**Mobile shore power cable handling crane**

**Who and why**
- We run shore power at cruise terminals and build our own quay equipment. Ships berth with their hatches in different places, so one vehicle must carry the supply from a quay socket to the hatch. Crews cannot drag these cables by hand.
- Five vehicles a year.

**Connection**
- 16 MVA at 6.6 kV through five 70 mm cables: four at 350 A a core, plus a neutral.
- Plugs to IEC 62613-2, 180 mm across.
- Cable limits: bend radius 6 diameters where fixed and 10 where moving; twist 25 degrees per metre.
- Quay sockets up to 25 m behind the vehicle.

**Handling**
- 600 kg of cable hanging at the tip, and 100 kg held while a plug is handed over.
- Plugs presented 4.5 m beyond the vehicle's outermost ground contact, at hatches 1 to 5 m above the quay, on either side.

**On the quay**
- Travelling: at most 4.0 m wide and 4.6 m high, to pass under the passenger walkway.
- At most 26 t; ground pressure at most 0.5 N/mm² when working.
- 3.5 km/h on the level, 4% ramps, 100 mm ground clearance.
- No exhaust beside the ship. Four hours' work at a stretch; a 400 V, 32 A socket is free between ships.
- Salt air, -15 to 45 °C, electrical equipment to IP56.

**Cost and making**
- Build cost at most €500,000, without dedicated tooling.
- Our workshop does machining, fabrication, sheet work, painting, hydraulics and electrical assembly. Local suppliers offer castings, forgings, gears, mouldings, heat treatment, plating and circuit boards, and we buy drives and controls from catalogues.

## Design

**Five stiff cables set the layout**

Four cables at 350 A give √3 × 6.6 kV × 1,400 A = 16.0 MVA, so the fifth can be the neutral. At 70 mm diameter the cables want a 700 mm radius wherever they move. That radius, more than the load, shapes the machine.

A single central boom is the obvious start. But the telescope needs a slack loop of cable, and that loop would have to pass through the girder. I use two girders 1,180 mm apart. Between them is 960 mm, which takes five lanes of 188 mm and two 10 mm cheeks. The loop hangs free in the gap. Each girder has its own luffing and telescope cylinder.

Outreach has to change while the vehicle stands fixed. Drawn in and level, the boom hangs the cables 3.4 m beyond the feet, short of the 4.5 m wanted. A 2,000 mm telescope takes that to 5.4 m. A long fixed boom would reach too, but would always travel at full length.

**Standing up and travelling**

At full reach I estimate 2.2 t of outer boom at 2.1 m from the pivot, 1.9 t of inner boom at 6.4 m, 0.8 t of arm and plug at 7.7 m and 0.6 t of cable at 7.9 m. That is 27.7 t·m, or 271 kN m at the luff pivot and 29.4 t·m about the slew axis. The other 18.8 t holds the vehicle down.

On its wheels, 1.19 m from the centre line, it has 22.4 t·m against 22.9, so no margin at all. Ballast would eat the mass limit. Four sliding outriggers put the jacks at 2.54 m: 48 t·m against 15.4. Wheels that far out would break the width limit. Opposite beams are staggered by 220 mm, so each sleeve can run the full chassis width. The controller frees slew and telescope only when all four beams are out and all four feet are down.

With a rigid chassis and the boom over a corner, the worst jack carries about 110 kN; its 100 mm bore pushes 126 kN at 160 bar. At that full push the 300 x 150 x 16 beam sees about 170 MPa at its mouth pad, and the 520 x 600 foot averages 0.40 N/mm².

The boom travels drawn in over the nose, because the reel blocks the tail. The nose wheels then carry about 10 t each, against a 12.5 t rating, so I drive those and steer the light tail wheels. Two 3.4 kN m drives on wheels of 350 mm radius pull 19.4 kN. Less 2% rolling resistance, that climbs about 6%.

A 540 V, 150 Ah battery holds 81 kWh. An engine is out, and a trailing supply would tie the vehicle to a socket while it moves between berths.

**From socket to hatch**

Five separate reels would need five drives and five slip ring sets. I use one reel with five lanes, an 800 mm barrel radius, and two turns in each of four layers: 46 m a cable. Two turns always stay on, leaving about 36 m.

Four slip rings feed four tinned copper bars, 60 x 20, with 90 mm of air between them. Each phase has one link for its 1,400 A, and steel closed round a single one would heat. The links therefore pass an aluminium gland plate, and the slip ring drum is slit between its holes.

The ship cables run under the deck at 455 mm radius, are clamped in a cleat, and rise through the middle of the slewing ring. An outside loop would sweep the deck at every slew. The slew is limited to 95 degrees each side of the nose; over the 4.2 m of free cable above the cleat that is 23 degrees per metre. Rollers then carry the cables round 700 mm bends in the column and heel.

Slewing changes the length of the outer cables more than the middle one, so a common drive would slip or drag. Each cable has its own servo wheel at the middle guide and again at the tip. One wheel pulls 200 N m / 0.105 m = 1.9 kN; a cable's share of the hanging load is 1.2 kN. A spring, compressed 22 mm at 160 N/mm, presses the cable into a 60 degree groove with at least 3.9 kN. The centre lane, where the lever doubles the spring's force, has a softer one of 130 N/mm, painted black to tell it apart. At a friction of 0.2 the groove holds 1.6 kN, which is little in hand.

**What each axis has in hand**

- Luff: two 125 mm cylinders give 393 kN. Their shortest lever, 1.22 m with the boom fully up, leaves 480 kN m against 271.
- Telescope: weight and pad friction take about 34 kN at 35 degrees. Two 70 mm rods, run regeneratively at 110 bar, give 85 kN.
- Slew: 4,000 N m × 120/18 = 26.7 kN m. A 3% tilt asks 8.6. The ring's 36 inner M20 bolts see about 28 kN each, well below their preload.
- Arm pitch: two 63 mm cylinders at their worst lever of 236 mm give 23.5 kN m; I estimate 13 needed.
- Arm extension: the cylinder lifts 20 kN; the whole arm and plug weigh under 8.
- Wrist and roll: 2.0 kN m each. The 100 kg plug takes 0.9, leaving 1.1 for the tool.
- Grip: 12 kN at the rod gives at least 2.8 kN a jaw. A check valve holds it shut without power.

**Plate, tube and pads**

At five vehicles a year and €500,000, castings and pressings cannot pay for their tooling. Nearly all the structure is S355 plate, laser or flame cut, with sawn hollow sections. The inner boom is 260 x 180 x 8 tube and sees about 100 MPa at the mouth pads, so stronger steel would gain little. Aluminium has a third of the stiffness and costs more.

Welding moves things, so both slewing ring seats are faced afterwards and the boom bosses bored in line. Shims take up the side play. Pins are hardened 42CrMo4; those of the boom, the arm and the steering knuckles run in greased bronze bushes. Acetal sheaves run on stainless axles, which suits salt air, and acetal pads carry the telescope's vertical load.

Cylinders, drives, bearings, slip rings, valves and most electrics are bought. Hoses to the head go over a spring reel. The hoses to the roll, wrist and grip cross the arm's pivot on its axis, and coils under the yoke take up extension, roll and wrist.

**Putting it together**

The chassis is welded, faced and painted, then gets wheels, outriggers and battery. The slewing ring and the finished column follow, then the boom with its guides, and the arm. The reel comes next and is wound with its shore cables, then the cabinets, and the other cables last, bare end first. Two hand holes in the turntable pass over every outer ring bolt and grease nipple as the crane slews. A deck hatch opens onto the chassis valves.

**Check against the brief**

The changes asked for below aren't in the model that follows yet, and must be made before its release.

- 16 MVA: missed with cable wound on the reel. I estimate 170 A a core with four layers wound and 320 A with one. The controller shows the limit and trips on coil temperature. The two fixed turns are a layer by themselves, so even fully paid out the estimate is 14.6 MVA; whether they bear the full 350 A is to be tested. Fans must cool these turns, sized by a heating test: 350 A makes 20% more heat than 320. With a socket 25 m away part of the second layer stays wound: I estimate 245 A a core, or 11.2 MVA. Four wound layers allow only 7.8 MVA, so a question to the buyer: may spare cable lie out on the quay, or is less power enough?
- Plugs: met, bought to IEC 62613-2, 180 mm across; the jaws close round 65 to 180 mm.
- Fixed bends: met, 6.5 diameters. Twist: 23 degrees per metre against 25, if it spreads evenly past the rollers. That isn't shown; it has to be measured under load, and the free run lengthened if any stretch exceeds 25.
- Moving bends: nominally 10 diameters on the column and heel, and 11 on the guides. A loaded cable bends tighter where it crosses each spaced roller or sheave. At the tip I estimate a local 620 mm, under 9 diameters: a miss unless a test shows better. The column and heel have no margin for this either. At full slew an outer cable also shifts about 0.54 m sideways in the 1.13 m between cleat and column. Two even arcs would give 730 mm, but a springy cable held upright at both ends bends to about 460 mm, a miss. The rise must grow by about 0.3 m, unless a test shows that the cable, which can lean at the column's rollers, keeps to 700 mm. Slack shore cables could bend tighter still over the 108 mm tail roller. The column and heel rollers must stand on larger arcs, and the guides' sheaves closer or on larger arcs, all spaced by a sum for the loaded cable. That adds weight at the tip. The tail roller must become a roller arc of more than 700 mm radius. No roller stands ahead of the tip guide: round one of 273 mm, a cable pulled outward would bend to a radius of 172 mm. It lifts off the last sheaves instead; whether it drops back into its lane is to be tested.
- Socket distance: met, more than 30 m after the drop from the reel.
- Payloads: inner boom, outrigger beams and drives hold on the sums above; outer boom, column and arm still need theirs. On a cable 2 mm thin the pinch drops to 3.3 kN and the grip to 1.3 kN, against 1.2. With springs of 130 N/mm in every lane they would drop to 2.7 and 1.1 kN, and the cable could slip and fall. The pinch has to stay above 1.2 × sin 30° / 0.2 = 3.0 kN; how far above, for a wet cable and without crushing it, is to be tested.
- Reach: met on geometry, on both sides, but not with the plug in every attitude. At the 5 m hatch, the boom fully up, the arm 25 degrees forward and the wrist turned outward give 5.1 m. A plug pointed at the ship then tilts up with the arm; held level, it gets only about 4.4 m out, a miss. The telescope must grow by over 100 mm and its loads be summed again, unless the buyer can use a tilted plug; I have to ask. At the 1 m hatch, the boom 5 degrees up and the arm plumb give 5.2 m.
- Width: met, 3.60 m over the stowed feet. Height: met, 4.14 m with the boom at its lowest and the arm swung forward.
- Mass: not shown yet. The budget is 22 t, but my item list adds up to 23.6 t, which I used for the loads. That is 9% under the limit, without the larger roller arcs, longer rise and telescope, fans and battery heater; they must be added, and weight cut if the total passes 26 t.
- Ground pressure: met, 0.40 N/mm². Clearance: met, 130 mm under the raised feet.
- Speed: met, 4.0 km/h. Ramp: met by pull; to be driven.
- No exhaust: met. Endurance: 5.4 h at 15 kW, to be tested; the charger is 11 kW.
- IP56, salt and temperature: to be tested. The battery can't be charged below 0 °C, so it needs a heater, which isn't in the model yet.
- Cost: not costed; parts and hours must be priced against the €500,000 before release. Plate construction and catalogue drives serve it.

Weak spots remain. The arm has only round rub tubes, so a loaded cable pushed far aside would bend too tightly; cables must be drawn up before the arm swings far forward. The controller enforces this: it stops the arm at the 25 degrees forward that the 5 m hatch needs, until the feeds have drawn them up; how tightly a loaded cable bends at that angle is to be checked. As the boom rises, the controller also has the middle feeds draw in about 1 m of cable to keep the sag right. Wind on the boom still needs its own calculation.

design.py (build123d, millimetres) builds the pieces and their assembly, and ends with product, the parts list, where each made piece names the folder of its shop programs. Its other words: bodies: what moves as one, the first standing still; joins: how the copies of a body hold; joints: a tree, each at 0 in the pose drawn; loops: pins that close a linkage; couples: gears, screws, belts and cables; springs: their two ends; cables: drawn only; order: each copy with the way it comes from, and how far; show: about six seconds of the product at work; slings: cloth or cord fast to two bodies; carries: the load of its use; yearly: how many are made in a year; spec: the ratings, loads, sizes and flows of such a product; drives: what moves each axis; tools: tool points with their payload. Part 1 of 7:

FILE: design.py
"""Mobile shore power cable crane: chassis on outriggers, shore reel, slewing column, twin telescopic boom and plug handling arm."""

import math
from collections import namedtuple
from functools import cache

from build123d import *


# Chassis. The origin lies on the quay under the slew axis; +y runs to the reel end.
WIDTH, NOSE, TAIL = 2700, -1300, 4700
DECK, DECK_T = 860, 20
UNDER_DECK = DECK - DECK_T
SKIRT_LOW, SKIRT_T, END_T = 230, 10, 12
GIRDER_X, GIRDER_T, FLANGE_W = 790, 20, 200
GIRDER_LOW, GIRDER_FACE = SKIRT_LOW + GIRDER_T, GIRDER_X + GIRDER_T / 2
FLANGE_X = GIRDER_X - 70
DRIVE_AXLE, STEER_AXLE = -300, 3560
CROSS_WEBS = (-680, 680, 1500, 3000, STEER_AXLE, 4000)
DECK_BRACKETS, DRIVE_GUSSETS = (400, 1600, 2700), (DRIVE_AXLE - 255, DRIVE_AXLE + 255)
WELD_GAP = 0.2  # on the diameter
SHELL_GAP, LAND_W = 3, 20  # on the diameter, where a plate is welded round a rolled shell, a raw tube or a weldment
HAND_HOLE, HAND_COVER_D, HAND_PCD, HATCH_T = 130, 180, 156, 4
CLEAR = {3: 3.4, 6: 6.6, 8: 9, 10: 11, 12: 13.5, 16: 17.5, 20: 22}  # clearance holes, ISO 273
PITCH = {3: 0.5, 6: 1, 8: 1.25, 10: 1.5, 12: 1.75, 16: 2, 20: 2.5, 24: 1.5, 48: 5}  # ISO 261; M24 is fine, the others are coarse
NUTS = {6: (10, 5.2), 12: (18, 10.8), 16: (24, 14.8)}  # ISO 4032
BATTERY_Y, TRAY_T = 2250, 10
TRAY_BOLTS = [(x, y) for x in (-690, 690) for y in (-600, 0, 600)]
BATTERY_BOLTS = [(x, y) for x in (-480, 480) for y in (-580, 580)]
EDGE_SCREWS = [(x, SKIRT_LOW + 35) for x in (-1150, -450, 450, 1150)]
SCANNER_Z, SCANNER_SCREWS = 755, [(-92, 0), (92, 0)]
STOP_Y, STOP_Z, STOP_SCREWS = (NOSE + 85, TAIL - 85), 765, [(-50, 0), (50, 0)]

# Wheels and steering
WHEEL_R, RIM_R, DISC_T, HUB_FACE = 350, 260, 16, 1200
TYRE_W = 300  # the drive wheels carry the stowed boom
WHEEL_PCD, WHEEL_BOLTS, WHEEL_PILOT = 275, 6, 200
WHEEL_MOTOR_UP, WHEEL_MOTOR_D = 100, 220
DRIVE_BOLTS = [(x, y) for x in (-200, 200) for y in (-50, 85, 220)]
KINGPIN_X, KINGPIN_Z, KING_LUG_T = 960, 385, 25
HUB_PLATE_X, HUB_PLATE_T, HUB_PLATE_W = 75, 25, 240
SPINDLE_BOLTS = [(x, y) for x in (-90, 90) for y in (-90, 90)]
STEER_Z, STEER_GAP, LUG_T = 366, 52, 20
TIE_PIN, STEER_PIN, STEER_ANCHOR = (-80, -280), (-25, 170), (130, 170)  # the tie rod's arms point near the middle of the drive axle
INNER_LOCK, OUTER_LOCK = 35, 28

# Outriggers, each along its own +x
BEAM_Z, OUTRIGGERS = 515, ((-950, 1), (-1170, -1), (4350, 1), (4570, -1))
SLEEVE_W, SLEEVE_H, SLEEVE_T = 174, 350, 10  # four plates, welded round the beam in hand
SADDLE_W, SADDLE_H, SADDLE_T = 230, 105, 30
BEAM_W, BEAM_H, BEAM_T, BEAM_TAIL, BEAM_STROKE = 150, 300, 16, 450, 1000  # hollow section EN 10219
JACK_X, JACK_BOX, JACK_T, JACK_LOW, JACK_HIGH = 2540, 200, 8, -180, 200
JACK_PLATE_T, JACK_FLANGE_T, JACK_BOLTS = 20, 25, [(x, y) for x in (-62, 62) for y in (-62, 62)]
JACK_LIFT, JACK_PUSH, FEELER_X = 130, 120, 77
FOOT_L, FOOT_W, FOOT_T, SHOE_PCD = 600, 520, 25, 155
BEAM_PINS = (-950, 2385)
BEAM_PAD_T, BEAM_PAD_X, PAD_SCREW_PITCH = 14.5, 1275, 80  # all pads, buttons and guides are cut to suit the tubes in hand
PAD_SCREWS = [(-PAD_SCREW_PITCH / 2, 0), (PAD_SCREW_PITCH / 2, 0)]
BEAM_BUTTON_X, SPIGOT_D = BEAM_TAIL + 80, 50
BEAM_HOSE, JACK_HOSE, JACK_HOSE_Z = (-700, 0), (-630, 40), 100
JACK_D, JACK_WINDOW, JACK_WINDOW_Z, JACK_COVER_T = 120, (130, 100), 130, 2  # under a flat cover, a hand and a spanner reach the jack's ports
JACK_COVER_SCREWS = [(x, JACK_WINDOW_Z) for x in (-75, 75)]
OUTRIGGER_HAND_HOLES = [(side * BEAM_HOSE[0], y) for y, side in OUTRIGGERS]  # over the beam cylinders' valves

# Slewing ring and column
SLEW, SLEW_RANGE = -6, (-179, 11)  # 95 degrees each way from the nose
SEAT_T, RING_H, RING_STEP = 50, 130, 30
RACE_LIFT, RACE_H, PILOT_H, PILOT_PLAY = 8, 135, 5, 0.2  # each race is centred on a pilot
TABLE_RING_T = RING_H + RING_STEP - RACE_LIFT - RACE_H
RING_Z = DECK + SEAT_T
BALL_CIRCLE, RING_BORE, OUTER_PCD, INNER_PCD, RING_BOLTS = 1250, 1080, 1335, 1150, 36
MODULE, RING_TEETH, PINION_TEETH, PINION_W, BACKLASH = 12, 120, 18, 110, 0.6
PINION_R, PINION_ANGLE = MODULE * (RING_TEETH + PINION_TEETH) / 2, -70
SPLINES, PINION_BORE, SPLINE_D, SPLINE_W = 8, 62, 72, 12  # ISO 14
TABLE_R, TABLE_T = 1000, 30
TABLE_LOW = RING_Z + RING_H + RING_STEP
TABLE = TABLE_LOW + TABLE_T
SLEW_SPIGOT, SLEW_PCD, SLEW_DRIVE_H, COVER_R, COVER_T = 180, 240, 690, 150, 2
RING_NIPPLES, RING_HAND_HOLES = 4, [(0, -695), (0, 695)]  # as the crane slews, these two holes pass over all the outer bolts and the nipples
GUARD_H, GUARD_T, STOP_R, STOP_BAR, DOG_ANGLE = 150, 4, 925, (60, 80), 110
TWIN_Y = 590  # middle of each column side, boom girder and arm leg
COLUMN_T, COLUMN_BACK, COLUMN_FRONT, COLUMN_W = 20, -680, 690, 1400
BACK_T, FRONT_T, RIB_T, RIB_W, RIB_Z, EAR_Z = 12, 16, 12, 95, 2680, 3190
PIVOT_RIBS, PIVOT_RIB_L = ((365, 90), (90, 66)), 380  # foot and slope
PIVOT, LUFF_FOOT = (310, 3320), (790, 1440)
ROLLER_X, ROLLER_ZS, ROLLER_D = -335, (1945, 2485, 2980), 108
HEEL, HEEL_R, HEEL_T, HEEL_LAP = (-750, 3460), 630, 10, 20
HEEL_BARS, HEEL_BAR_R = (75, 150), 670
HEEL_KEEPER, KEEPER_ROLLER_D = (700, 211), 63.5  # slim and high on the rim, so that it swings past the reel
HEEL_TUBE = (48.3, 4)
TANK_X, TANK_W, TANK_LOW, TANK_HIGH, TANK_T, LID_T = -1040, 900, 1200, 1700, 4, 12
TANK_TOP, BACK_FACE = TANK_HIGH + LID_T, COLUMN_BACK - BACK_T
TANK_MIDDLE, DRAIN_AT, SIGHT_AT, SOCKET_D, SOCKET_L = (TANK_LOW + TANK_HIGH) / 2, (-1000, 380), (330, 1620), 45, 20
MANHOLE_D, MANHOLE_PCD, MANHOLE_COVER_D, MANHOLE_RING_T = 275, 324, 350, 16  # for a cleaning cover 350
PUMP_AT, PUMP_PCD, COLUMN_VALVES_AT = (-865, -240), 265, (-865, 230)
HOOD_EAVE, HOOD_TOP, HOOD_T, BACK_SILL = 2465, 2520, 2, 2555  # the hood's flange ends at the sill over which the ship cables leave
HOOD_SCREWS = [(y, BACK_SILL - 15) for y in (-350, 0, 350)]
COLUMN_BOX_AT, LAMP_AT, HOSE_Y, LUFF_HOSE_Z = (-200, 2330), (-650, 2610), 510, 2000

# Boom, along its own +x from the pivot
LUFF, LUFF_RANGE = 12.5, (-10, 35)
BOOM_Z, BOOM_H, BOOM_W, WEB_T, BOOM_FLANGE_T, BOOM_ROOT, BOOM_END = 65, 350, 220, 8, 12, 500, 4040
BOOM_LOW, BOOM_TOP = BOOM_Z - BOOM_H / 2, BOOM_Z + BOOM_H / 2
FORK_T, LUG_GAP = 16, 80
MID_BEAMS, TIP_BEAM, CROSS_TUBE = ((1420, 0), (2210, 0)), (5070, 35), (250, 200, 6)
LUFF_HEAD, TELE_FOOT, TELE_HEAD = (2030, -230), (2180, -225), (4780, -225)
TELE_OUT, TELE_STROKE = 270, 2000
TELE_HOSE_BOW, TELE_HOSE_CLAMP = (460, 3080), BOOM_ROOT + 50  # a bow inside the column gives the telescope's hoses their slack for the luff
INNER_H, INNER_W, INNER_T, INNER_TAIL, INNER_END = 260, 180, 8, 850, 5560
BUTTON_X, MOUTH_PAD_X, PAD_L = INNER_TAIL + 90, BOOM_END - 110, 140
PAD_STOP, PAD_STOP_L, PAD_STOP_SCREWS = (25, 30), 120, [(0, -25), (0, 25)]
PAD_STOP_XS = [end * (PAD_L + PAD_STOP[1] + 0.4) / 2 for end in (-1, 1)]
TOP_PAD_T, SIDE_PAD_T = 32.5, 11.3
HEAD_START, HEAD_T, HEAD_COVER_T, ARM_PIVOT, PITCH_FOOT = 4380, 12, 10, (5930, -170), (5400, -160)
HEAD_LOW, HEAD_TOP = BOOM_Z - INNER_H / 2 - HEAD_COVER_T, BOOM_Z + INNER_H / 2 + HEAD_COVER_T
DRUM_AT, DRUM_R, DRUM_Y, DRUM_BOLTS = (3940, 495), 245, -540, [(x, y) for x in (-50, 50) for y in (-50, 50)]

# Cable guides, about their own centres
CABLE_D, LANE_PITCH, BEND_R = 70, 188, 770
LANES = [LANE_PITCH * k for k in (-2, -1, 0, 1, 2)]
MID_GUIDE, TIP_GUIDE, CHEEK_R, CHEEK_T = (1960, 180), (5430, 180), 820, 10
GUIDE_SPAN = len(LANES) * LANE_PITCH
CHEEK_FACE = GUIDE_SPAN / 2 + CHEEK_T
SIDE_PLAY, SET_SCREW_L, HUB_R = 0.4, 16, 40
SHEAVE_PLAY = 0.7  # acetal grows more than steel in the sun
SHEAVE_D, SHAFT_D, KEY_W, KEY_DEPTH, WHEEL_KEY_L = 140, 50, 14, 5.5, 90  # key DIN 6885, 14 x 9
INNER_R, OUTER_R = BEND_R - (CABLE_D + SHEAVE_D) / 2, BEND_R + (CABLE_D + SHEAVE_D) / 2
FEED_WHEEL_D, GROOVE_ANGLE, PINCH = 190, 60, 2  # the cable sinks so far into the wheel's groove
# The axle opposite each feed wheel rocks about one end. A spring of 160 N a mm pushes its other end with 3.5 kN, and so the cable into the groove with 3.9 kN or more; 3.3 kN if it is 2 mm thin.
# In the centre lane the lever doubles the spring's force, so its spring has a coil more and 130 N a mm
PINCH_SLOT, PINCH_PIN, PINCH_AXLE_L, PINCH_PIVOT_T = 18, 25, GUIDE_SPAN - 1, 12
SPRING_WIRE, SPRING_D, SPRING_COILS, SPRING_FREE, SPRING_L = 10, 64, (4, 5), 120, 98  # working coils: four, and five in the centre lane
SPRING_Z, SHOE_FACE, SHOE_T, SPRING_SEAT_T, SEAT_RECESS, SPRING_LUG_X = 34, 20, 25, 10, (16.5, 5), 136
PINCH_SLEEVE_L = CHEEK_FACE + SPRING_Z - (SHOE_T + PINCH_AXLE_L) / 2
STATIONS, FEED_LANES = (144, 118, 92, 66, 40), [LANES[k] for k in (1, 3, 2, 4, 0)]  # the inner shafts drive the outer lanes, so that no sheave runs on a keyway
DRIVEN = [(OUTER_R if k < 3 else INNER_R, a) for k, a in enumerate(STATIONS)]
IDLE = [(INNER_R if k < 3 else OUTER_R, a) for k, a in enumerate(STATIONS)] + [(INNER_R, 168), (INNER_R, 14)]
RUN_OFF = (INNER_R, -12)  # the tip guide's last axle, over which the cables hang while the boom is raised
FEED_L, FEED_FLANGE_T, FEED_BOLTS, SHAFT_OUT = 490, 16, [(x, y) for x in (-42, 42) for y in (-72, 72)], 55
BEARING_BOLTS, BEARING_BASE_T = [(0, -78.5), (0, 78.5)], 15
GUIDE_BOX_AT, HEAD_VALVES_AT, HEAD_VALVES_L, SWITCH_AT, TILT_AT = (-70, 420), (60, 190), 250, (880, 166), (-330, 170)
FEELER_D, FEELER_R, FEELER_LEG, FEELER_REST, FEELER_SWING = 12, 24, 170, -130, 100  # a cable that draws taut lifts this bar
FEELER_ZS = (CHEEK_FACE - 5, 422, -430)  # its root, its leg and its tip

# Way of the ship cables, from the terminal cabinet to the boom
FIXED_BEND, MOVING_BEND = 6.5, 10  # least radii of a power cable's centre line, in diameters, where it lies fast and where it moves
FIXED_BEND_R, MOVING_BEND_R = FIXED_BEND * CABLE_D, MOVING_BEND * CABLE_D
RUN_Z, RUN_SLOT, RUN_CORNERS = 330, (990, 90), [(-150, 1520), (-100, 1160), (100, 960), (300, 840), (450, 760)]  # they fan out under the deck
RUN_SILL, GIRDER_WAY, GIRDER_WAY_TOP = RUN_Z - RUN_SLOT[1] / 2, (865, 1250), 650
CLEAT_Y, CLEAT_PITCH, CLEAT_L, CLEAT_W, CLEAT_H, CLEAT_TONGUE = 100, 100, 520, 100, 60, (60, 20)
CLEAT_XS, CLEAT_LOW, CLEAT_BACK = [CLEAT_PITCH * k for k in (-2, -1, 0, 1, 2)], RUN_Z + FIXED_BEND_R, CLEAT_Y - CLEAT_W / 2
CLEAT_TOP, CLEAT_BOLTS, CLEAT_THREAD_L = CLEAT_LOW + CLEAT_H, [(k * 1.5 * CLEAT_PITCH, CLEAT_H / 2) for k in (-1, 1)], 28
ROLLER_ARC_R = MOVING_BEND_R - (CABLE_D + ROLLER_D) / 2 - 1
HEEL_BEND, HEEL_ROLLERS = (-620, 3340), (78, 105, 132, 159, 186, 213)  # the centre of the bend over the heel, and the angles of its rollers
COLUMN_TURN = math.degrees(math.acos((HEEL_BEND[0] - ROLLER_X + ROLLER_ARC_R) / (2 * MOVING_BEND_R)))
COLUMN_BEND_ROLLERS, SHOULDER_ROLLER = (34, 56), 36  # angles of the rollers between the column's sides, in its own bend and in the heel's

# Handling arm, down its own -z from the pivot
ARM_LEAN, PITCH_RANGE = 17, (-1, 89)
LEG_D, LEG_W, LEG_T, LEG_L, PITCH_HEAD = 220, 150, 8, 1240, (-175, -1150)
YOKE_Z, YOKE_T, YOKE_NOSE, YOKE_R, YOKE_WAY = (-1040, -1200), 16, 205, 600, (100, 230)
YOKE_HALF, YOKE_END = TWIN_Y - LEG_W / 2, LEG_D / 2 - 10
RUB_TUBE = (26.9, 2.6)  # where the arm leans into the hanging cables, they slide on these tubes
YOKE_SLOPE = math.atan2(YOKE_NOSE - YOKE_END, YOKE_HALF)
RUB_BOW = ((YOKE_NOSE - YOKE_R / math.cos(YOKE_SLOPE), 0), YOKE_R + RUB_TUBE[0] / 2, math.degrees(YOKE_SLOPE), 390)  # centre, radius, half angle and straight ends
TUBE_D, TUBE_T, TUBE_TOP, TUBE_END, COLLAR_D, COLLAR_T, COLLARS = 355.6, 8, -400, -1410, 410, 16, (-740, -1330)
RUB_RING = ((0, 0), (TUBE_D + RUB_TUBE[0] + WELD_GAP) / 2, 70, 40)
LIMITER_D, LIMITER_FLANGE_T = 16, 2
GUIDE_T, GUIDE_SCREWS, CAP_T = 25, (55, 80, 100, 125, 235, 260, 280, 305), 12
FOREARM_W, FOREARM_T, FOREARM_TOP, WRIST_TOP, EXTEND = 180, 8, -500, -1516, 500
SQUARE_BOLTS = [(x, y) for x in (-45, 45) for y in (-45, 45)]
ROLL_D, ROLL_L, ROLL_FLANGE_D, ROLL_FLANGE_T, ROLL_BORE, FOREARM_FOOT_T = 180, 220, 260, 20, 50, 16
ROLL_TOP = WRIST_TOP + 2 * ROLL_FLANGE_T + 2
FOREARM_END = ROLL_TOP + FOREARM_FOOT_T
ROLL_BOLTS, ROTOR_BOLTS = [(x, y) for x in (-150, 150) for y in (-70, 70)], [p for a in (-106, 106) for b in (-35, 35) for p in ((a, b), (b, a))]
LID_WAY, WRIST_RIM = (200, 0), (540, 40)
HOSE_COIL_R, HOSE_COIL_PITCH, HOSE_COIL_TOP, ROLL_HOSES_AT, WRIST_HOSES_AT = 55, 32, -1285, (-190, 250), (-150, 400)  # on the sleeve's far side
WRIST_BACK, WRIST_FRONT, WRIST_LOW, WRIST_T, WRIST_GAP, WRIST_LID_T = -335, 245, -2130, 12, 192, 16
WRIST, WRIST_SHAFT_D, WRIST_BOLTS = (50, -1930), 60, [(x, y) for x in (-135, 135) for y in (-135, 135)]
LINK_X, LINK_KNEE, LINK_BEND, LINK_R, LINK_NOSE, LINK_D, LINK_W, LINK_T, STRIP_T = 40, -480, 28, 320, 280, 270, 180, 8, 6
WRIST_KEY = (18, 4.4)  # keyway DIN 6885 for a key 18 x 11
JAW_X, JAW_SWING, JAW_T, FINGER_W, FINGER_T, FINGER_ROOT, FINGER_TIP = 88, 90, 20, 70, 5, 55, 320
GRIP_TRAVEL = JAW_X * math.tan(math.radians(JAW_SWING / 2))
BULKHEAD_Z, GRIP_BARREL_L, JAW_BOSS_D, CAMERA_AT = 160, 265, 44, (-110, -300)
CRADLE_AT, CRADLE_SLOPE, CRADLE_L, CRADLE_T, JAW_PAD, JAW_PAD_T = (185, -39), 30, 150, 6, (6, 60), 8  # a V of 120 degrees that closes round 65 to 180 mm

# Shore reel and cabinets
REEL_Y, REEL_Z, REEL_R, BARREL_R, REEL_T, REEL_SHAFT_D, SPOKES = 2600, 2350, 1300, 800, 8, 100, 16
REEL_KEY = (28, 10)  # keyway DIN 6885 for a key 28 x 16
COIL_EDGE, LAYER_PITCH, LAYERS = (LANE_PITCH - REEL_T - CABLE_D) / 2 - 0.2, 58, 4
COIL_ENTRIES = [45 * (4.5 - k) for k in range(len(LANES))]  # each cable leaves its first turn here on a tangent, and passes between two spokes of its own on the far side of the shaft
Entry = namedtuple("Entry", "start turn tilt slot slot_w")  # start and slot: from the lane's middle; the two next to the slip rings tilt away from them, to gain room for their last bend
ENTRIES = 3 * [Entry(0, 135, 0, 0, 80)] + [Entry(0, 132, 9, -14, 90), Entry(20, 126, 24, -20, 124)]
ENTRY_SLOTS = [(z + entry.slot, entry.slot_w, angle + 5, angle + 33) for z, angle, entry in zip(LANES, COIL_ENTRIES, ENTRIES)]
REEL_HALF, REEL_ENDS = len(LANES) * LANE_PITCH / 2, (-720, 1360)
STANDS, STAND_T, STAND_D, STAND_FOOT, STAND_TOP, SHELF_T = ((960, 1), (-560, -1)), 20, 160, 860, 440, 25
BLOCK_H, BLOCK_BOLTS = 115, [(STAND_D / 2, -190), (STAND_D / 2, 190)]
SHELF = REEL_Z - BLOCK_H
STAND_LEAN = math.atan2((STAND_FOOT - STAND_TOP) / 2, SHELF - SHELF_T - DECK - STAND_T)
STAND_FLANGE_L = (STAND_FOOT - STAND_TOP) / 2 / math.sin(STAND_LEAN) - END_T * math.tan(STAND_LEAN)
STAND_BOLTS = [(x, y) for x in (-35, 195) for y in (-480, 480)]
GEAR_FACE, GEAR_BOLTS, GEAR_SET_SCREW = 175, [(x, y) for x in (-100, 100) for y in (-75, 75)], 389
TORQUE_ARM_L, TORQUE_BUSH_D, TORQUE_BUSH_L = 650, 60, 50  # the gearbox hangs on the shaft, and this arm holds it against turning
TAIL_ROLLER = (TAIL - 20, DECK + 70)
RING_DRUM_R, RING_DRUM_X, RING_DRUM_T, RING_DISC_T, RING_CASE_R = 600, 500, 3, 15, 395
DISC_BOLTS, BRUSH_BOLTS = [(x, y) for x in (-150, 150) for y in (-220, -480)], [(-330, 120), (0, 350), (330, 120)]
LINK_XS, LINK_CABLE_D, SLIT_W = (660, 730, 800, 870), 55, 3
CABINET_FACE, WALL_T, FRAME_T, FLOOR_T, ROOF_T = 1344, 3, 6, 8, 4
CABINET_FLOOR = DECK + FLOOR_T
GASKET_T, GASKET_W, DOOR_GAP, SEAL_T = 10, 10, 7, 6  # a door squeezes its foam gasket by 30%, with 0.35 N a mm
DOOR_LAP, DOOR_TUBE, RAIL_INSET, STILE_INSET = 36, (20, 20, 2), 42, 85
HINGE_AHEAD, HINGE_INSET, HINGE_LEAF_T, DOOR_SWING, LATCH_INSET, LATCH_SCREWS = 12, 140, 4, 120, 60, [(0, -24), (0, 24)]
DOOR_FACE = CABINET_FACE + DOOR_GAP + WALL_T
HV_FRONT, HV_BACK, HV_INNER, HV_TOP = 425, 1420, 600, 1676
HV_KNEES = [(1120, 830), (HV_INNER, 1170)]  # the wall stands back from the far luff cylinder, with the boom at its lowest
HV_BOLTS = [(570, 1230), (570, 1450), (1000, 1450), (1310, 1450), (1000, 712)]
HV_DOOR, HV_WINDOW = (900, 1270, 880, 720), (900, 1230, 500, 340)  # middle, width and height
BOOT_XS, BOOT_Y, TRANSIT_BOLTS = (880, 980, 1080, 1180, 1280), 1160, [(930, 1240), (1230, 1080)]
BUSBAR_Z, BUSBAR_ENDS, BUSBAR_W, BUSBAR_T, INSULATOR_L, INSULATOR_XS = (1105, 1255, 1405, 1555), (700, 1205), 60, 20, 110, (930, 1130)  # 90 of air from each bar to the next and to earth, for 7.2 kV
LINK_LAND, CORE_D, BOOT_H = 760, 25, 140
LUG_BOLTS = [(x, 0) for x in (LINK_LAND - 40, LINK_LAND + 40, *BOOT_XS[:4])]  # two for the link's lug, and one for each core's
GLAND_AT, GLAND_WINDOW, GLAND_LAP, GLAND_GASKET_T, GLAND_GAP = (LINK_LAND, 1330), (90, 540), 25, 5, 3.5
GLAND_BOLTS = [(x, z) for x in (-58, 58) for z in (-283, -150, 0, 150, 283)]
EARTH_LINK, PILOT_LINK, DECK_STRAP = (605, 740, 970, 25), (920, 785, 950, 12), (None, 700, 940, 12)  # x under the slip rings; x and z in the cabinet's wall; diameter
WALL_WAYS = [(x, LINK_LAND, z, LINK_CABLE_D) for x, z in zip(LINK_XS, BUSBAR_Z)] + [EARTH_LINK, PILOT_LINK, DECK_STRAP]
GROMMETS, GROMMET_HOLE = {LINK_CABLE_D: "Link grommet", EARTH_LINK[3]: "Earth grommet", PILOT_LINK[3]: "Pilot grommet"}, 5  # the hole is so much wider than its cable
DOOR_SWITCH_AT, TONGUE_Z, TONGUE_BLOCK_T, TONGUE_SCREWS, STUD_H = (1285, 1000), 1000, 12, [(-20, 0), (20, 0)], 30
ISOLATOR_AT, ISOLATOR_SCREWS = (1070, 1150), [(x, y) for x in (-65, 65) for y in (-85, 85)]
DECK_STUDS, COLUMN_STUD = ((700, 1600, DECK), (1000, 3950, UNDER_DECK), (250, 620, UNDER_DECK)), (COLUMN_FRONT, 0, 1700)
HV_STUD, HV_DOOR_STUD, CONTROL_STUD, CONTROL_DOOR_STUD = (740, 1250), (620, 1000), (1020, 3900), (3700, 1000)
CONTROL_FRONT, CONTROL_BACK, CONTROL_INNER, CONTROL_TOP, PANEL_X, PANEL_T = 3510, 4280, 750, 2046, 800, 6
CONTROL_BOLTS = [(x, y) for x in (725, 1310) for y in (CONTROL_FRONT - 25, CONTROL_BACK + 25)]
CONTROL_DOOR, DISPLAY_AT = (3895, 1455, 720, 1110), (3990, 1860)
DISPLAY_SCREWS = [(-144, 0), (144, 0)]
COOLER_AT, COOLER_SCREWS = (1110, 1380), [(x, y) for x in (-150, 150) for y in (-385, 385)]
PANEL_GEAR = {"PLC": ((260, 120, 90), [(3710, 1850)]), "Safety relay": ((90, 120, 110), [(3920, 1850)]), "Converter": ((160, 130, 125), [(4130, 1120)]),
              "Inverter": ((150, 300, 190), [(3655 + 160 * k, 1500) for k in range(4)]), "Charger": ((280, 200, 130), [(3720, 1120)]), "Contactor": ((110, 140, 120), [(3960, 1120)])}
BOARD_AT, BOARD_L, BOARD_W, BOARD_T, STANDOFF_H = (4110, 1850), 100, 70, 1.6, 10
BOARD_CORNER, BOARD_PLUG_X = 3, 41
BOARD_HOLES = [(x, y) for x in (-45, 45) for y in (-30, 30)]
AUX_AT, AUX_Z, AUX_BOLTS = (-1080, 3900), 480, [(x, y) for x in (-150, 150) for y in (-220, 220)]
CHASSIS_VALVES_AT, VALVE_SHELF_Z, HATCH = (-540, 1200), 640, (400, 420)
HATCH_SCREWS = [(x, y) for x in (-215, 0, 215) for y in (-225, 0, 225) if x or y]
FLOOR_WAYS = [((1100 + 30 * (n % 6), 4085 + 40 * (n // 6)), d) for n, d in enumerate((28, 20, 20, 20, 20, 20, 12, 10, 12, 8, 8, 6, 20, 8, 8, 8, 10))]  # place and diameter of each cable in the control cabinet's floor
CABINET_WAY, AUX_WAY, REEL_MOTOR_WAY, PILOT_WAY, PILOT_Z = (960, 1280, 4050, 4230), (-740, 4140), (1235, 3235), (1130, 1195), 780

# Pins, bushes and bought cylinders
PIN_PLAY, KEY_PLAY, BUSH_GRIP, BUSH_FLANGE_T, BOSS_L, BOSS_D = 0.2, 0.05, 0.09, 4.5, 162, 100
SHIM_T = 4  # on each side of a boom or arm pivot; 0 to 8 in all are picked to suit the two weldments
PIVOT_NIPPLE, BOOM_NIPPLE, BOOM_BOSS_D = -19, -30, 150  # the grease goes in between the two bushes
PIVOT_SEAT, BOOM_SEAT = 60, 95  # bored in line after welding
CIRCLIP = {30: (28.6, 1.5, 1.6, 5, 3.5), 50: (47, 2, 2.15, 6.9, 5.1), 80: (76.5, 2.5, 2.65, 8.6, 7.4)}  # DIN 471: groove, thickness, slot, lug, back
FORK_GAP, BOOM_BOSS_L = BOSS_L + 2 * BUSH_FLANGE_T + 1, BOOM_W - 2 * (BUSH_FLANGE_T + SHIM_T) - 1
PIN_HEAD = {30: (38, 6), 50: (64, 8), 80: (116, 12)}
Keeper = namedtuple("Keeper", "flat width length t screw screw_l screws")  # flat: from the pin's axis
KEEPERS = {50: Keeper(18, 36, 80, 8, 10, 20, [(40, -25), (40, 25)]), 80: Keeper(30, 46, 124, 10, 12, 25, [(57, -42), (57, 42)])}
Ram = namedtuple("Ram", "bore rod tube closed stroke front pin eye foot_w head_w valve")
VALVE_W, VALVE_H, CROSS_TUBE_PLAY = 80, 38, 8
LUFF_RAM = Ram(125, 80, 150, 1960, 1200, 1710, 50, 124, LUG_GAP - 2, LUG_GAP - 2, 330)
TELE_RAM = Ram(100, 70, 115, TELE_HEAD[0] - TELE_FOOT[0] - TELE_OUT, TELE_STROKE, 2250, 50, 90, LUG_GAP - 2, LUG_GAP - 2, 1190)
PITCH_RAM = Ram(63, 45, 75, 925, 700, 860, 50, 90, LUG_GAP - 2, LUG_GAP - 2, 560)
BEAM_RAM = Ram(63, 45, 75, BEAM_PINS[1] - BEAM_PINS[0] - BEAM_STROKE, BEAM_STROKE, 2260, 30, 56, SLEEVE_H - 2 * SLEEVE_T - CROSS_TUBE_PLAY, BEAM_H - 2 * BEAM_T - CROSS_TUBE_PLAY, BEAM_HOSE[0] - BEAM_PINS[0])
STEER_RAM = Ram(63, 35, 75, 725, 185, 500, 30, 56, STEER_GAP - 2, STEER_GAP - 2, 200)

UP, DOWN, PLUS_X, MINUS_X, PLUS_Y, MINUS_Y = (0, 0, 1), (0, 0, -1), (1, 0, 0), (-1, 0, 0), (0, 1, 0), (0, -1, 0)
FROM_BASE = (Align.CENTER, Align.CENTER, Align.MIN)


def polar(r, angle, about=(0, 0)):
    return (about[0] + r * math.cos(math.radians(angle)), about[1] + r * math.sin(math.radians(angle)))


def circle_of(pcd, count, first=0):
    return [polar(pcd / 2, first + 360 * k / count) for k in range(count)]


def moved(points, about, turn=0):
    return [polar(math.hypot(*p), math.degrees(math.atan2(p[1], p[0])) + turn, about) for p in points]


HAND_SCREWS = circle_of(HAND_PCD, 4, 45)
COLUMN_BEND = polar(2 * MOVING_BEND_R, 180 + COLUMN_TURN, HEEL_BEND)
COLUMN_ROLLERS = [(ROLLER_X, z) for z in ROLLER_ZS] + [polar(ROLLER_ARC_R, a, COLUMN_BEND) for a in COLUMN_BEND_ROLLERS] + [polar(ROLLER_ARC_R, SHOULDER_ROLLER, HEEL_BEND)]


def ears(length):
    """The two fixing holes of a housing that is so long."""
    return [(0, -length / 2 - 10), (0, length / 2 + 10)]


def door_points(door):
    """The hinge line, the heights of the hinges and the places of the latches."""
    y, z, w, h = door
    return y - w / 2 - HINGE_AHEAD, [z + k * (h / 2 - HINGE_INSET) for k in (-1, 1)], [(y + w / 2 - LATCH_INSET, z + k * 0.3 * h) for k in (-1, 1)]


def holes(d, points):
    with Locations(*points):
        Circle(d / 2, mode=Mode.SUBTRACT)


def hand_holes(points):
    holes(HAND_HOLE, points)
    holes(8, [p for at in points for p in moved(HAND_SCREWS, at)])


def pin_holes(d, eyes, toward):
    """Holes for pins, each with the tapped holes of a keeper on the side at that angle."""
    holes(d, eyes)
    holes(KEEPERS[d].screw, [p for eye in eyes for p in moved(KEEPERS[d].screws, eye, toward)])


def oblong(x0, x1, y0, y1, r=0, mode=Mode.ADD):
    with Locations(((x0 + x1) / 2, (y0 + y1) / 2)):
        if r:
            RectangleRounded(abs(x1 - x0), abs(y1 - y0), r, mode=mode)
        else:
            Rectangle(abs(x1 - x0), abs(y1 - y0), mode=mode)


def window(x0, x1, y0, y1, r=0):
    oblong(x0, x1, y0, y1, r, Mode.SUBTRACT)


def lands(places):
    """Short lands bridge a root gap and centre what is welded in; they are ground to suit it. Each place lies on its face, with +x away from it."""
    with Locations(*places):
        oblong(WELD_GAP / 2, SHELL_GAP, -LAND_W / 2, LAND_W / 2)


def shell_bore(d, count):
    holes(d + SHELL_GAP, [(0, 0)])
    lands([Rot(0, 0, 360 * k / count) * Pos(d / 2, 0) for k in range(count)])


def outline(*corners, mode=Mode.ADD):
    """A polygon; a corner's third number is its radius."""
    face = Face(Wire.make_polygon([c[:2] for c in corners]))
    for x, y, r in (c for c in corners if len(c) == 3):
        face = face.fillet_2d(r, [face.vertices().sort_by_distance((x, y, 0))[0]])
    add(face, mode=mode)


def lug(a, b, eye, r):
    """A lug on the base a to b, round about its eye."""
    way = 1 if (a[0] - eye[0]) * (b[1] - eye[1]) > (a[1] - eye[1]) * (b[0] - eye[0]) else -1
    touch = [polar(r, math.degrees(math.atan2(p[1] - eye[1], p[0] - eye[0]) + s * way * math.acos(r / math.dist(p, eye))), eye) for p, s in ((b, 1), (a, -1))]
    nose = (Vector(*touch[0]) - Vector(*touch[1])).normalized().rotate(Axis.Z, 90 * way) * r + Vector(*eye)
    add(Face(Wire([*Wire.make_polygon([touch[1], a, b, touch[0]], close=False).edges(), Edge.make_three_point_arc(touch[0], nose, touch[1])])))


def folded(path, t, r):
    """The section of a sheet, t thick about the path, bent at the inside radius r."""
    points = [Vector(*p) for p in path]
    ways = [(b - a).normalized() for a, b in zip(points, points[1:])]
    sides = ([], [])
    for p, u, v in zip(points, ways[:1] + ways, ways + ways[-1:]):
        across, turn = (u + v).rotate(Axis.Z, 90) / (1 + u.dot(v)) * t / 2, u.cross(v).Z
        for side, sign in zip(sides, (1, -1)):
            q = p + across * sign
            side.append((q.X, q.Y) if abs(turn) < 1e-6 else (q.X, q.Y, r if turn * sign > 0 else r + t))
    outline(*sides[0], *sides[1][::-1])


def box_section(w, h, t):
    RectangleRounded(w, h, 2 * t)
    RectangleRounded(w - 2 * t, h - 2 * t, t, mode=Mode.SUBTRACT)


def block(x0, x1, y0, y1, z0, z1, mode=Mode.ADD):
    with Locations(((x0 + x1) / 2, (y0 + y1) / 2, (z0 + z1) / 2)):
        Box(abs(x1 - x0), abs(y1 - y0), abs(z1 - z0), mode=mode)


def rod(d, a, b, mode=Mode.ADD):
    """A cylinder from a to b."""
    with Locations(Plane(origin=a, z_dir=Vector(b) - Vector(a))):
        Cylinder(d / 2, math.dist(a, b), align=FROM_BASE, mode=mode)


def disc(d, z0, z1, mode=Mode.ADD):
    rod(d, (0, 0, z0), (0, 0, z1), mode)


def sector(d, first, last, z0, z1, mode=Mode.ADD):
    """A slice of a disc, between two angles."""
    with Locations(Pos(0, 0, z0) * Rot(0, 0, first)):
        Cylinder(d / 2, z1 - z0, last - first, align=None, mode=mode)


def bores(d, points, z0, z1):
    with Locations(*[(x, y, min(z0, z1)) for x, y in points]):
        Cylinder(d / 2, abs(z1 - z0), align=FROM_BASE, mode=Mode.SUBTRACT)


def key(shaft_d, keyway, z0, z1):
    """The key of a bought shaft, on +x."""
    block(0, shaft_d / 2 + keyway[1] - 0.4, KEY_PLAY - keyway[0] / 2, keyway[0] / 2 - KEY_PLAY, z0, z1)


def ring_section(bore, d, z0, z1, edge=1):
    """Half the section of a ring with chamfered edges."""
    r0, r1 = bore / 2, d / 2
    outline((r0 + edge, z0), (r1 - edge, z0), (r1, z0 + edge), (r1, z1 - edge), (r1 - edge, z1), (r0 + edge, z1), (r0, z1 - edge), (r0, z0 + edge))


def gear_outline(teeth, steps):
    """Involute teeth of 20 degrees; the first is centred on +x."""
    pitch = MODULE * teeth / 2
    base, tip, root = pitch * math.cos(math.radians(20)), pitch + MODULE, pitch - 1.25 * MODULE
    roll = lambda r: math.degrees(math.tan(math.acos(base / r)) - math.acos(base / r))
    start = max(base, root)
    flank = [(r, 90 / teeth - math.degrees(BACKLASH / 2 / pitch) + roll(pitch) - roll(r)) for r in (start + (tip - start) * (k / steps) ** 1.5 for k in range(steps + 1))]
    edges = []
    for middle in (360 * k / teeth for k in range(teeth)):
        for sign in (-1, 1):
            points = [polar(r, middle + sign * a) for r, a in flank]
            edges += [Edge.make_three_point_arc(*points[k:k + 3]) for k in range(0, steps, 2)]
            if root < start:
                edges.append(Edge.make_line(polar(root, middle + sign * flank[0][1]), points[0]))
        edges.append(Edge.make_three_point_arc(*(polar(tip, middle + s * flank[-1][1]) for s in (-1, 0, 1))))
        edges.append(Edge.make_three_point_arc(*(polar(root, middle + a) for a in (flank[0][1], 180 / teeth, 360 / teeth - flank[0][1]))))
    add(Face(Wire(edges)))


# ---------------------------------------------------------------- standard parts and families


@cache
def make_bolt(d, length):
    flats, head = {6: (10, 4), 8: (13, 5.3), 10: (16, 6.4), 12: (18, 7.5), 16: (24, 10), 20: (30, 12.5)}[d]  # ISO 4017
    with BuildPart() as bolt:
        with BuildSketch():
            RegularPolygon(flats / 2, 6, major_radius=False)
        extrude(amount=head)
        disc(d, 0, -length)
    return bolt.part


def make_nut(d):
    flats, height = NUTS[d]
    with BuildPart() as nut:
        with BuildSketch():
            RegularPolygon(flats / 2, 6, major_radius=False)
            holes(d, [(0, 0)])
        extrude(amount=height)
    return nut.part


@cache
def make_circlip(d):
    groove, t, _, lug_h, back = CIRCLIP[d]
    with BuildPart() as clip:
        with BuildSketch():
            with Locations((0, 0.2 * back)):
                Circle(groove / 2 + 0.8 * back)
            oblong(-0.18 * d, 0.18 * d, -groove / 2 - lug_h + 1, 0)
            holes(groove, [(0, 0)])
            window(-0.06 * d, 0.06 * d, -d, 0)
        extrude(amount=t)
    return clip.part


def pin(d, grip):
    """A headed pin, down from z = 0, with a lead-in and a groove for a DIN 471 circlip; the large ones have a step on +x for their keeper."""
    (groove, _, slot, _, _), (head_d, head_h) = CIRCLIP[d], PIN_HEAD[d]
    r, head_r, seat = (d - PIN_PLAY) / 2, head_d / 2, -grip - 0.5
    end = seat - slot - head_h
    with BuildPart() as part:
        with BuildSketch(Plane.XZ):
            outline((0, head_h), (head_r - 1, head_h), (head_r, head_h - 1), (head_r, 0), (r, 0), (r, seat), (groove / 2, seat), (groove / 2, seat - slot), (r, seat - slot), (r, end + 1), (r - 1, end), (0, end))
        revolve(axis=Axis.Z)
        if d in KEEPERS:
            block(KEEPERS[d].flat - PIN_PLAY, d, -d, d, -PIN_PLAY, head_h, Mode.SUBTRACT)
    return part.part


def keeper(d):
    """Lies in the step of a pin, which can then neither turn nor come out."""
    k = KEEPERS[d]
    with BuildPart() as part:
        with BuildSketch():
            oblong(k.flat, k.flat + k.width, -k.length / 2, k.length / 2, 4)
            holes(CLEAR[k.screw], k.screws)
        extrude(amount=k.t / 2, both=True)
    return part.part


def make_pin_keeper():
    return keeper(50)


def make_boom_pin_keeper():
    return keeper(80)


def shim(bore, d):
    with BuildPart() as part:
        with BuildSketch():
            Circle(d / 2)
            holes(bore + 0.5, [(0, 0)])
        extrude(amount=SHIM_T / 2, both=True)
    return part.part


def make_arm_shim():
    return shim(50, 80)


def make_boom_shim():
    return shim(80, 126)


def boss(bore, d, length, nipple=None):
    with BuildPart() as part:
        with BuildSketch(Plane.XZ):
            ring_section(bore, d, -length / 2, length / 2)
        revolve(axis=Axis.Z)
        if nipple:
            rod(8, (0, 0, nipple), (0, d, nipple), Mode.SUBTRACT)
    return part.part


def flanged_bush(bore, seat, length, flange_d):
    r0, r1 = bore / 2, (seat + BUSH_GRIP) / 2
    with BuildPart() as part:
        with BuildSketch(Plane.XZ):
            outline((r0 + 0.5, -length), (r1 - 1, -length), (r1, 1 - length), (r1, 0), (flange_d / 2, 0), (flange_d / 2, BUSH_FLANGE_T), (r0 + 1, BUSH_FLANGE_T), (r0, BUSH_FLANGE_T - 1), (r0, 0.5 - length))
        revolve(axis=Axis.Z)
    return part.part


def button(d, t, spigot_l):
    """A round wear pad whose spigot sits in the tube's wall."""
    r = SPIGOT_D / 2 - 0.15
    with BuildPart() as part:
        with BuildSketch(Plane.XZ):
            outline((0, -spigot_l), (r - 1, -spigot_l), (r, 1 - spigot_l), (r, 0), (d / 2, 0), (d / 2, t - 2), (d / 2 - 2, t), (0, t))
        revolve(axis=Axis.Z)
    return part.part


def wear_pad(t, w=130):
    with BuildPart() as part:
        with BuildSketch():
            RectangleRounded(PAD_L, w, 10)
            holes(8, PAD_SCREWS)
        extrude(amount=t)
    return part.part


def ram_inside(ram):
    """Where the oil room starts and ends, and the piston's length."""
    end, piston = ram.front - max(50, round(0.6 * ram.bore)), round(ram.bore / 2)
    return end - ram.stroke - piston - 6, end, piston


def ram_barrel(ram, turn=0):
    """The rear pin lies along y at the origin; the holding valve faces +z, or is turned so far about the barrel."""
    start, end, _ = ram_inside(ram)
    neck, r = ram.eye / 2 + (68 if ram.tube > ram.foot_w else 15), ram.tube / 2
    with BuildPart() as barrel:
        rod(ram.eye, (0, -ram.foot_w / 2, 0), (0, ram.foot_w / 2, 0))
        rod(0.6 * ram.eye, (0, 0, 0), (neck, 0, 0))
        rod(ram.tube, (neck, 0, 0), (ram.front, 0, 0))
        with Locations(Rot(turn, 0, 0)):
            block(ram.valve - 50, ram.valve + 50, -VALVE_W / 2, VALVE_W / 2, 0, r + VALVE_H)
            rod(14, (ram.valve, 0, r + 12), (ram.front - 130 if ram.front - ram.valve > 250 else ram.valve + 90, 0, r + 12))  # pipe to the rod side
        rod(ram.bore, (start, 0, 0), (end, 0, 0), Mode.SUBTRACT)
        rod(ram.rod + 0.2, (end, 0, 0), (ram.front, 0, 0), Mode.SUBTRACT)
        rod(ram.pin, (0, -ram.foot_w, 0), (0, ram.foot_w, 0), Mode.SUBTRACT)
    return barrel.part


def ram_rod(ram):
    """The rod's pin lies along y at the origin."""
    start, _, piston = ram_inside(ram)
    tail = start + 3 - ram.closed
    with BuildPart() as part:
        rod(ram.eye, (0, -ram.head_w / 2, 0), (0, ram.head_w / 2, 0))
        rod(min(ram.rod, 0.6 * ram.eye), (0, 0, 0), (-ram.eye, 0, 0))
        rod(ram.rod, (-0.8 * ram.eye, 0, 0), (tail, 0, 0))
        rod(ram.bore - 0.2, (tail, 0, 0), (tail + piston, 0, 0))
        rod(ram.pin, (0, -ram.head_w, 0), (0, ram.head_w, 0), Mode.SUBTRACT)
    return part.part


def housing(w, length, depth, screw=6):
    """A bought electrical housing on z = 0, with a lid and a fixing ear at each end."""
    with BuildPart() as part:
        with BuildSketch():
            RectangleRounded(w, length, 6)
        extrude(amount=depth - 12)
        with BuildSketch(Plane.XY.offset(depth - 12)):
            RectangleRounded(w + 3, length + 3, 7)
        extrude(amount=12)
        with BuildSketch():
            RectangleRounded(40, length + 40, 6)
            holes(CLEAR[screw], ears(length))
        extrude(amount=10)
    return part.part

def valve_bank(w, length, depth, sections):
    """A manifold on z = 0 with a row of solenoid valves."""
    with BuildPart() as part:
        block(-w / 2, w / 2, -length / 2, length / 2, 0, 0.6 * depth)
        for k in range(sections):
            y = length * ((k + 0.5) / sections - 0.5)
            block(-35, 35, y - 0.4 * length / sections, y + 0.4 * length / sections, 0.6 * depth, depth)
            rod(min(0.7 * length / sections, 0.3 * depth), (-0.48 * w, y, 0.8 * depth), (0.48 * w, y, 0.8 * depth))
        with BuildSketch():
            RectangleRounded(50, length + 44, 6)
            holes(CLEAR[10], ears(length + 4))
        extrude(amount=16)
    return part.part


# ---------------------------------------------------------------- chassis


def make_deck_plate():
    with BuildPart() as deck:
        with BuildSketch():
            oblong(-WIDTH / 2, WIDTH / 2, NOSE, TAIL)
            holes(BALL_CIRCLE - 30, [(0, 0)])
            window(BOOT_XS[0] - 50, BOOT_XS[-1] + 45, BOOT_Y - 50, BOOT_Y + 50, 20)  # ship cables
            window(*CABINET_WAY, 20)  # control cables
            holes(50, [AUX_WAY, REEL_MOTOR_WAY])
            for y, side in OUTRIGGERS:  # ways for the driver and the pins
                holes(50, [(side * x, y) for x in (BEAM_PINS[0], BEAM_PAD_X - PAD_SCREW_PITCH / 2, BEAM_PAD_X + PAD_SCREW_PITCH / 2 - 10)])
            for x, side in STANDS:
                holes(20, [(x + side * a, REEL_Y + b) for a, b in STAND_BOLTS])
            holes(12, HV_BOLTS + CONTROL_BOLTS + moved(AUX_BOLTS, AUX_AT))
            hand_holes(OUTRIGGER_HAND_HOLES)
            with Locations(CHASSIS_VALVES_AT):
                RectangleRounded(*HATCH, 30, mode=Mode.SUBTRACT)
            holes(8, moved(HATCH_SCREWS, CHASSIS_VALVES_AT))
        extrude(amount=DECK_T / 2, both=True)
    return deck.part


def sleeve_windows(ys):
    """The sleeve rests on the window's sill."""
    half, low, top = (SLEEVE_W + SHELL_GAP) / 2, BEAM_Z - SLEEVE_H / 2, BEAM_Z + SLEEVE_H / 2
    for y in ys:
        window(y - half, y + half, low, top + SHELL_GAP / 2)
        lands([Pos(y, BEAM_Z + z) * Rot(0, 0, turn) * Pos(SLEEVE_W / 2, 0) for z in (-120, 120) for turn in (0, 180)] + [Pos(y + x, top) * Rot(0, 0, 90) for x in (-60, 60)])


def skirt(side):
    with BuildPart() as part:
        with BuildSketch():
            oblong(NOSE + END_T, TAIL - END_T, SKIRT_LOW, UNDER_DECK)
            for y in (DRIVE_AXLE, STEER_AXLE):
                outline((y - 400, SKIRT_LOW - 10), (y + 400, SKIRT_LOW - 10), (y + 400, 520, 40), (y + 180, 790, 40), (y - 180, 790, 40), (y - 400, 520, 40), mode=Mode.SUBTRACT)
            sleeve_windows([y for y, s in OUTRIGGERS if s == side])
            for y in STOP_Y:
                holes(6, moved(STOP_SCREWS, (y, STOP_Z)))
                holes(16, [(y, STOP_Z)])
        extrude(amount=SKIRT_T / 2, both=True)
    return part.part


def make_right_skirt():
    return skirt(1)


def make_left_skirt():
    return skirt(-1)


def make_end_plate():
    with BuildPart() as end:
        with BuildSketch():
            oblong(-WIDTH / 2, WIDTH / 2, SKIRT_LOW, UNDER_DECK)
            with Locations((0, SKIRT_LOW)):
                SlotOverall(420, 200, rotation=90, mode=Mode.SUBTRACT)  # arch for the tow bar
            holes(8, moved(SCANNER_SCREWS, (0, SCANNER_Z)))
            holes(20, [(0, SCANNER_Z)])
            holes(CLEAR[10], EDGE_SCREWS)
        extrude(amount=END_T / 2, both=True)
    return end.part


def make_tow_lug():
    with BuildPart() as part:
        with BuildSketch():
            lug((-75, 0), (75, 0), (0, -55), 45)
            holes(42, [(0, -55)])
        extrude(amount=LUG_T / 2, both=True)
    return part.part


def make_girder_web():
    with BuildPart() as web:
        with BuildSketch():
            oblong(NOSE + END_T, TAIL - END_T, GIRDER_LOW, UNDER_DECK)
            sleeve_windows([y for y, _ in OUTRIGGERS])
            holes(WHEEL_MOTOR_D + 1, [(DRIVE_AXLE, WHEEL_R + WHEEL_MOTOR_UP)])
            holes(20, moved(DRIVE_BOLTS, (DRIVE_AXLE, WHEEL_R)))
            window(*GIRDER_WAY, RUN_SILL, GIRDER_WAY_TOP, 40)  # ship cables
            window(STEER_AXLE - 370, STEER_AXLE - 60, 300, 440, 30)  # tie rod
            window(STEER_AXLE + 90, STEER_AXLE + 270, 300, 440, 30)  # steering cylinder
            window(4040, 4230, 580, 790, 30)  # control cables
            holes(50, [(y, STOP_Z) for y in STOP_Y])
        extrude(amount=GIRDER_T / 2, both=True)
    return web.part


def make_girder_flange():
    with BuildPart() as flange:
        with BuildSketch():
            oblong(-FLANGE_W / 2, FLANGE_W / 2, NOSE + 60, TAIL - 60)
            holes(12, [(x - FLANGE_X, BATTERY_Y + y) for x, y in TRAY_BOLTS if x > 0])
        extrude(amount=GIRDER_T / 2, both=True)
    return flange.part


def cross_web(way_w, way_h):
    half = GIRDER_X - GIRDER_T / 2
    with BuildPart() as web:
        with BuildSketch():
            oblong(-half, half, GIRDER_LOW, UNDER_DECK)
            window(-way_w / 2, way_w / 2, RUN_SILL, RUN_SILL + way_h, 40)
            for side in (-1, 1):
                window(side * 380, side * 720, 640, 800, 30)
        extrude(amount=GIRDER_T / 2, both=True)
    return web.part


def make_cross_web():
    return cross_web(110, 405)


def make_cable_web():
    """The cross web through which the ship cables pass side by side."""
    return cross_web(*RUN_SLOT)


def make_cleat_web():
    """Spans the girders under the slewing ring, below the other leads, and carries the cleat."""
    half, (notch_w, notch_h) = GIRDER_X - GIRDER_T / 2, CLEAT_TONGUE
    side = [(half, GIRDER_LOW), (half, GIRDER_LOW + 150), (CLEAT_L / 2, GIRDER_LOW + 250, 100), (CLEAT_L / 2, CLEAT_TOP, 10)]
    with BuildPart() as web:
        with BuildSketch():
            outline(*side, *[(-x, *rest) for x, *rest in reversed(side)])
            window(-150, 150, GIRDER_LOW + 150, CLEAT_LOW - 80, 40)
            window(-notch_w / 2 - 0.3, notch_w / 2 + 0.3, CLEAT_TOP - notch_h, CLEAT_TOP + 1)
            holes(CLEAR[12], moved(CLEAT_BOLTS, (0, CLEAT_LOW)))
        extrude(amount=GIRDER_T / 2, both=True)
    return web.part


def make_cable_cleat():
    """Stands on its back; the tongue sits in the cleat web's notch."""
    tongue_w, tongue_h = CLEAT_TONGUE
    with BuildPart() as cleat:
        block(-CLEAT_L / 2, CLEAT_L / 2, 0, CLEAT_H, 0, CLEAT_W)
        block(-tongue_w / 2, tongue_w / 2, CLEAT_H - tongue_h, CLEAT_H, -GIRDER_T / 2, 0)
        for x in CLEAT_XS:
            rod(CABLE_D, (x, 0, CLEAT_W / 2), (x, CLEAT_H, CLEAT_W / 2), Mode.SUBTRACT)
        bores(12, CLEAT_BOLTS, 0, CLEAT_THREAD_L)
    return cleat.part


def make_deck_bracket():
    with BuildPart() as bracket:
        with BuildSketch():
            outline((GIRDER_FACE, 300), (WIDTH / 2 - SKIRT_T, 560), (WIDTH / 2 - SKIRT_T, UNDER_DECK), (GIRDER_FACE, UNDER_DECK))
            holes(40, [(PILOT_WAY[0], PILOT_Z)])
        extrude(amount=END_T / 2, both=True)
    return bracket.part


def make_drive_gusset():
    with BuildPart() as gusset:
        with BuildSketch():
            outline((GIRDER_FACE, GIRDER_LOW), (GIRDER_FACE + 80, GIRDER_LOW), (GIRDER_FACE + 240, 700), (GIRDER_FACE + 240, UNDER_DECK), (GIRDER_FACE, UNDER_DECK))
        extrude(amount=LUG_T / 2, both=True)
    return gusset.part


def make_battery_tray():
    with BuildPart() as tray:
        with BuildSketch():
            RectangleRounded(1460, 1380, 30)
            holes(CLEAR[12], TRAY_BOLTS + BATTERY_BOLTS)
            holes(40, [(0, 0)])  # drain
        extrude(amount=TRAY_T / 2, both=True)
    return tray.part


def make_battery():
    with BuildPart() as battery:
        with BuildSketch():
            RectangleRounded(1100, 1300, 30)
        extrude(amount=380)
        with BuildSketch(Plane.XY.offset(330)):
            RectangleRounded(1130, 1330, 40)
        extrude(amount=14)
        bores(12, BATTERY_BOLTS, 0, 25)
    return battery.part


def make_safety_edge():
    with BuildPart() as edge:
        with BuildSketch(Plane.YZ):
            outline((-90, -40, 12), (END_T + 22, -40), (END_T + 22, 0), (-90, 0, 12))
        extrude(amount=1400, both=True)
        for x, z in EDGE_SCREWS:
            block(x - 40, x + 40, END_T, END_T + 22, 0, 60)
            rod(10, (x, END_T, z - SKIRT_LOW), (x, END_T + 22, z - SKIRT_LOW), Mode.SUBTRACT)
    return edge.part


def make_distance_sensor():
    with BuildPart() as sensor:
        with BuildSketch():
            RectangleRounded(210, 130, 10)
            holes(CLEAR[8], SCANNER_SCREWS)
        extrude(amount=10)
        with BuildSketch(Plane.XY.offset(10)):
            RectangleRounded(150, 110, 16)
        extrude(amount=70, taper=6)
    return sensor.part


def make_stop_station():
    with BuildPart() as station:
        with BuildSketch():
            RectangleRounded(120, 30, 6)
            holes(CLEAR[6], STOP_SCREWS)
        extrude(amount=8)
        with BuildSketch():
            RectangleRounded(72, 72, 8)
        extrude(amount=55)
    return station.part


def make_stop_button():
    with BuildPart() as head:
        with BuildSketch(Plane.XZ):
            outline((0, 55), (13, 55), (13, 72), (20, 72), (20, 90, 9), (0, 90))
        revolve(axis=Axis.Z)
    return head.part


# ---------------------------------------------------------------- wheels and steering


def make_tyre():
    with BuildPart() as tyre:
        with BuildSketch(Plane.XZ):
            outline((RIM_R, -10 - TYRE_W / 2), (WHEEL_R, -10 - TYRE_W / 2, 30), (WHEEL_R, TYRE_W / 2 - 10, 30), (RIM_R, TYRE_W / 2 - 10))
        revolve(axis=Axis.Z)
    return tyre.part


def make_rim():
    with BuildPart() as rim:
        disc(2 * RIM_R, -10 - TYRE_W / 2, TYRE_W / 2 - 10)
        disc(2 * RIM_R - 30, -TYRE_W, 0, Mode.SUBTRACT)
        disc(2 * RIM_R - 30, DISC_T, TYRE_W, Mode.SUBTRACT)
        disc(WHEEL_PILOT + 0.4, 0, DISC_T, Mode.SUBTRACT)
        bores(CLEAR[20], circle_of(WHEEL_PCD, WHEEL_BOLTS), 0, DISC_T)
    return rim.part


def wheel_hub():
    with BuildPart() as hub:
        with BuildSketch(Plane.XZ):
            outline((75.1, -118), (110, -118), (110, -32), (165, -32), (165, 0), (WHEEL_PILOT / 2, 0), (WHEEL_PILOT / 2, 40), (80, 70), (0, 70), (0, -18), (75.1, -18))
        revolve(axis=Axis.Z)
        bores(20, circle_of(WHEEL_PCD, WHEEL_BOLTS), -32, 0)
    return hub.part


def make_drive_hub():
    return wheel_hub()


def make_wheel_drive():
    seat = GIRDER_FACE - HUB_FACE
    with BuildPart() as drive:
        with BuildSketch(Plane.XY.offset(seat)):
            oblong(-235, 235, -80, 250, 20)
            holes(CLEAR[20], DRIVE_BOLTS)
        extrude(amount=30)
        rod(WHEEL_MOTOR_D, (0, WHEEL_MOTOR_UP, seat - 380), (0, WHEEL_MOTOR_UP, seat + 130))
        disc(220, seat + 30, -119)
        disc(150, -119, -19)
    return drive.part


def make_idler_hub():
    return wheel_hub()


def make_spindle():
    with BuildPart() as spindle:
        with BuildSketch(Plane.XY.offset(-140)):
            RectangleRounded(HUB_PLATE_W, HUB_PLATE_W, 25)
            holes(16, SPINDLE_BOLTS)
        extrude(amount=21)
        disc(150, -119, -19)
    return spindle.part


def make_kingpin_lug():
    with BuildPart() as part:
        with BuildSketch():
            lug((GIRDER_FACE - KINGPIN_X, -140), (GIRDER_FACE - KINGPIN_X, 140), (0, 0), 58)
            pin_holes(50, [(0, 0)], 180)
        extrude(amount=KING_LUG_T / 2, both=True)
    return part.part


def make_axle_gusset():
    root, low = GIRDER_FACE - KINGPIN_X, KINGPIN_Z + FORK_GAP / 2 + KING_LUG_T
    with BuildPart() as gusset:
        with BuildSketch():
            outline((root, low), (-15, low), (-15, UNDER_DECK), (root, UNDER_DECK))
        extrude(amount=LUG_T / 2, both=True)
    return gusset.part


def make_pivot_boss():
    return boss(PIVOT_SEAT, BOSS_D, BOSS_L, PIVOT_NIPPLE)


def make_grease_nipple():
    with BuildPart() as nipple:
        with BuildSketch():
            RegularPolygon(4.5, 6, major_radius=False)
        extrude(amount=4)
        disc(8, 0, -8)
        disc(5, 4, 7)
        disc(6.5, 7, 10)
    return nipple.part


def make_pivot_bush():
    return flanged_bush(50, PIVOT_SEAT, 45, 84)


def make_hub_plate():
    with BuildPart() as part:
        with BuildSketch():
            RectangleRounded(HUB_PLATE_W, HUB_PLATE_W, 25)
            holes(CLEAR[16], SPINDLE_BOLTS)
        extrude(amount=HUB_PLATE_T / 2, both=True)
    return part.part
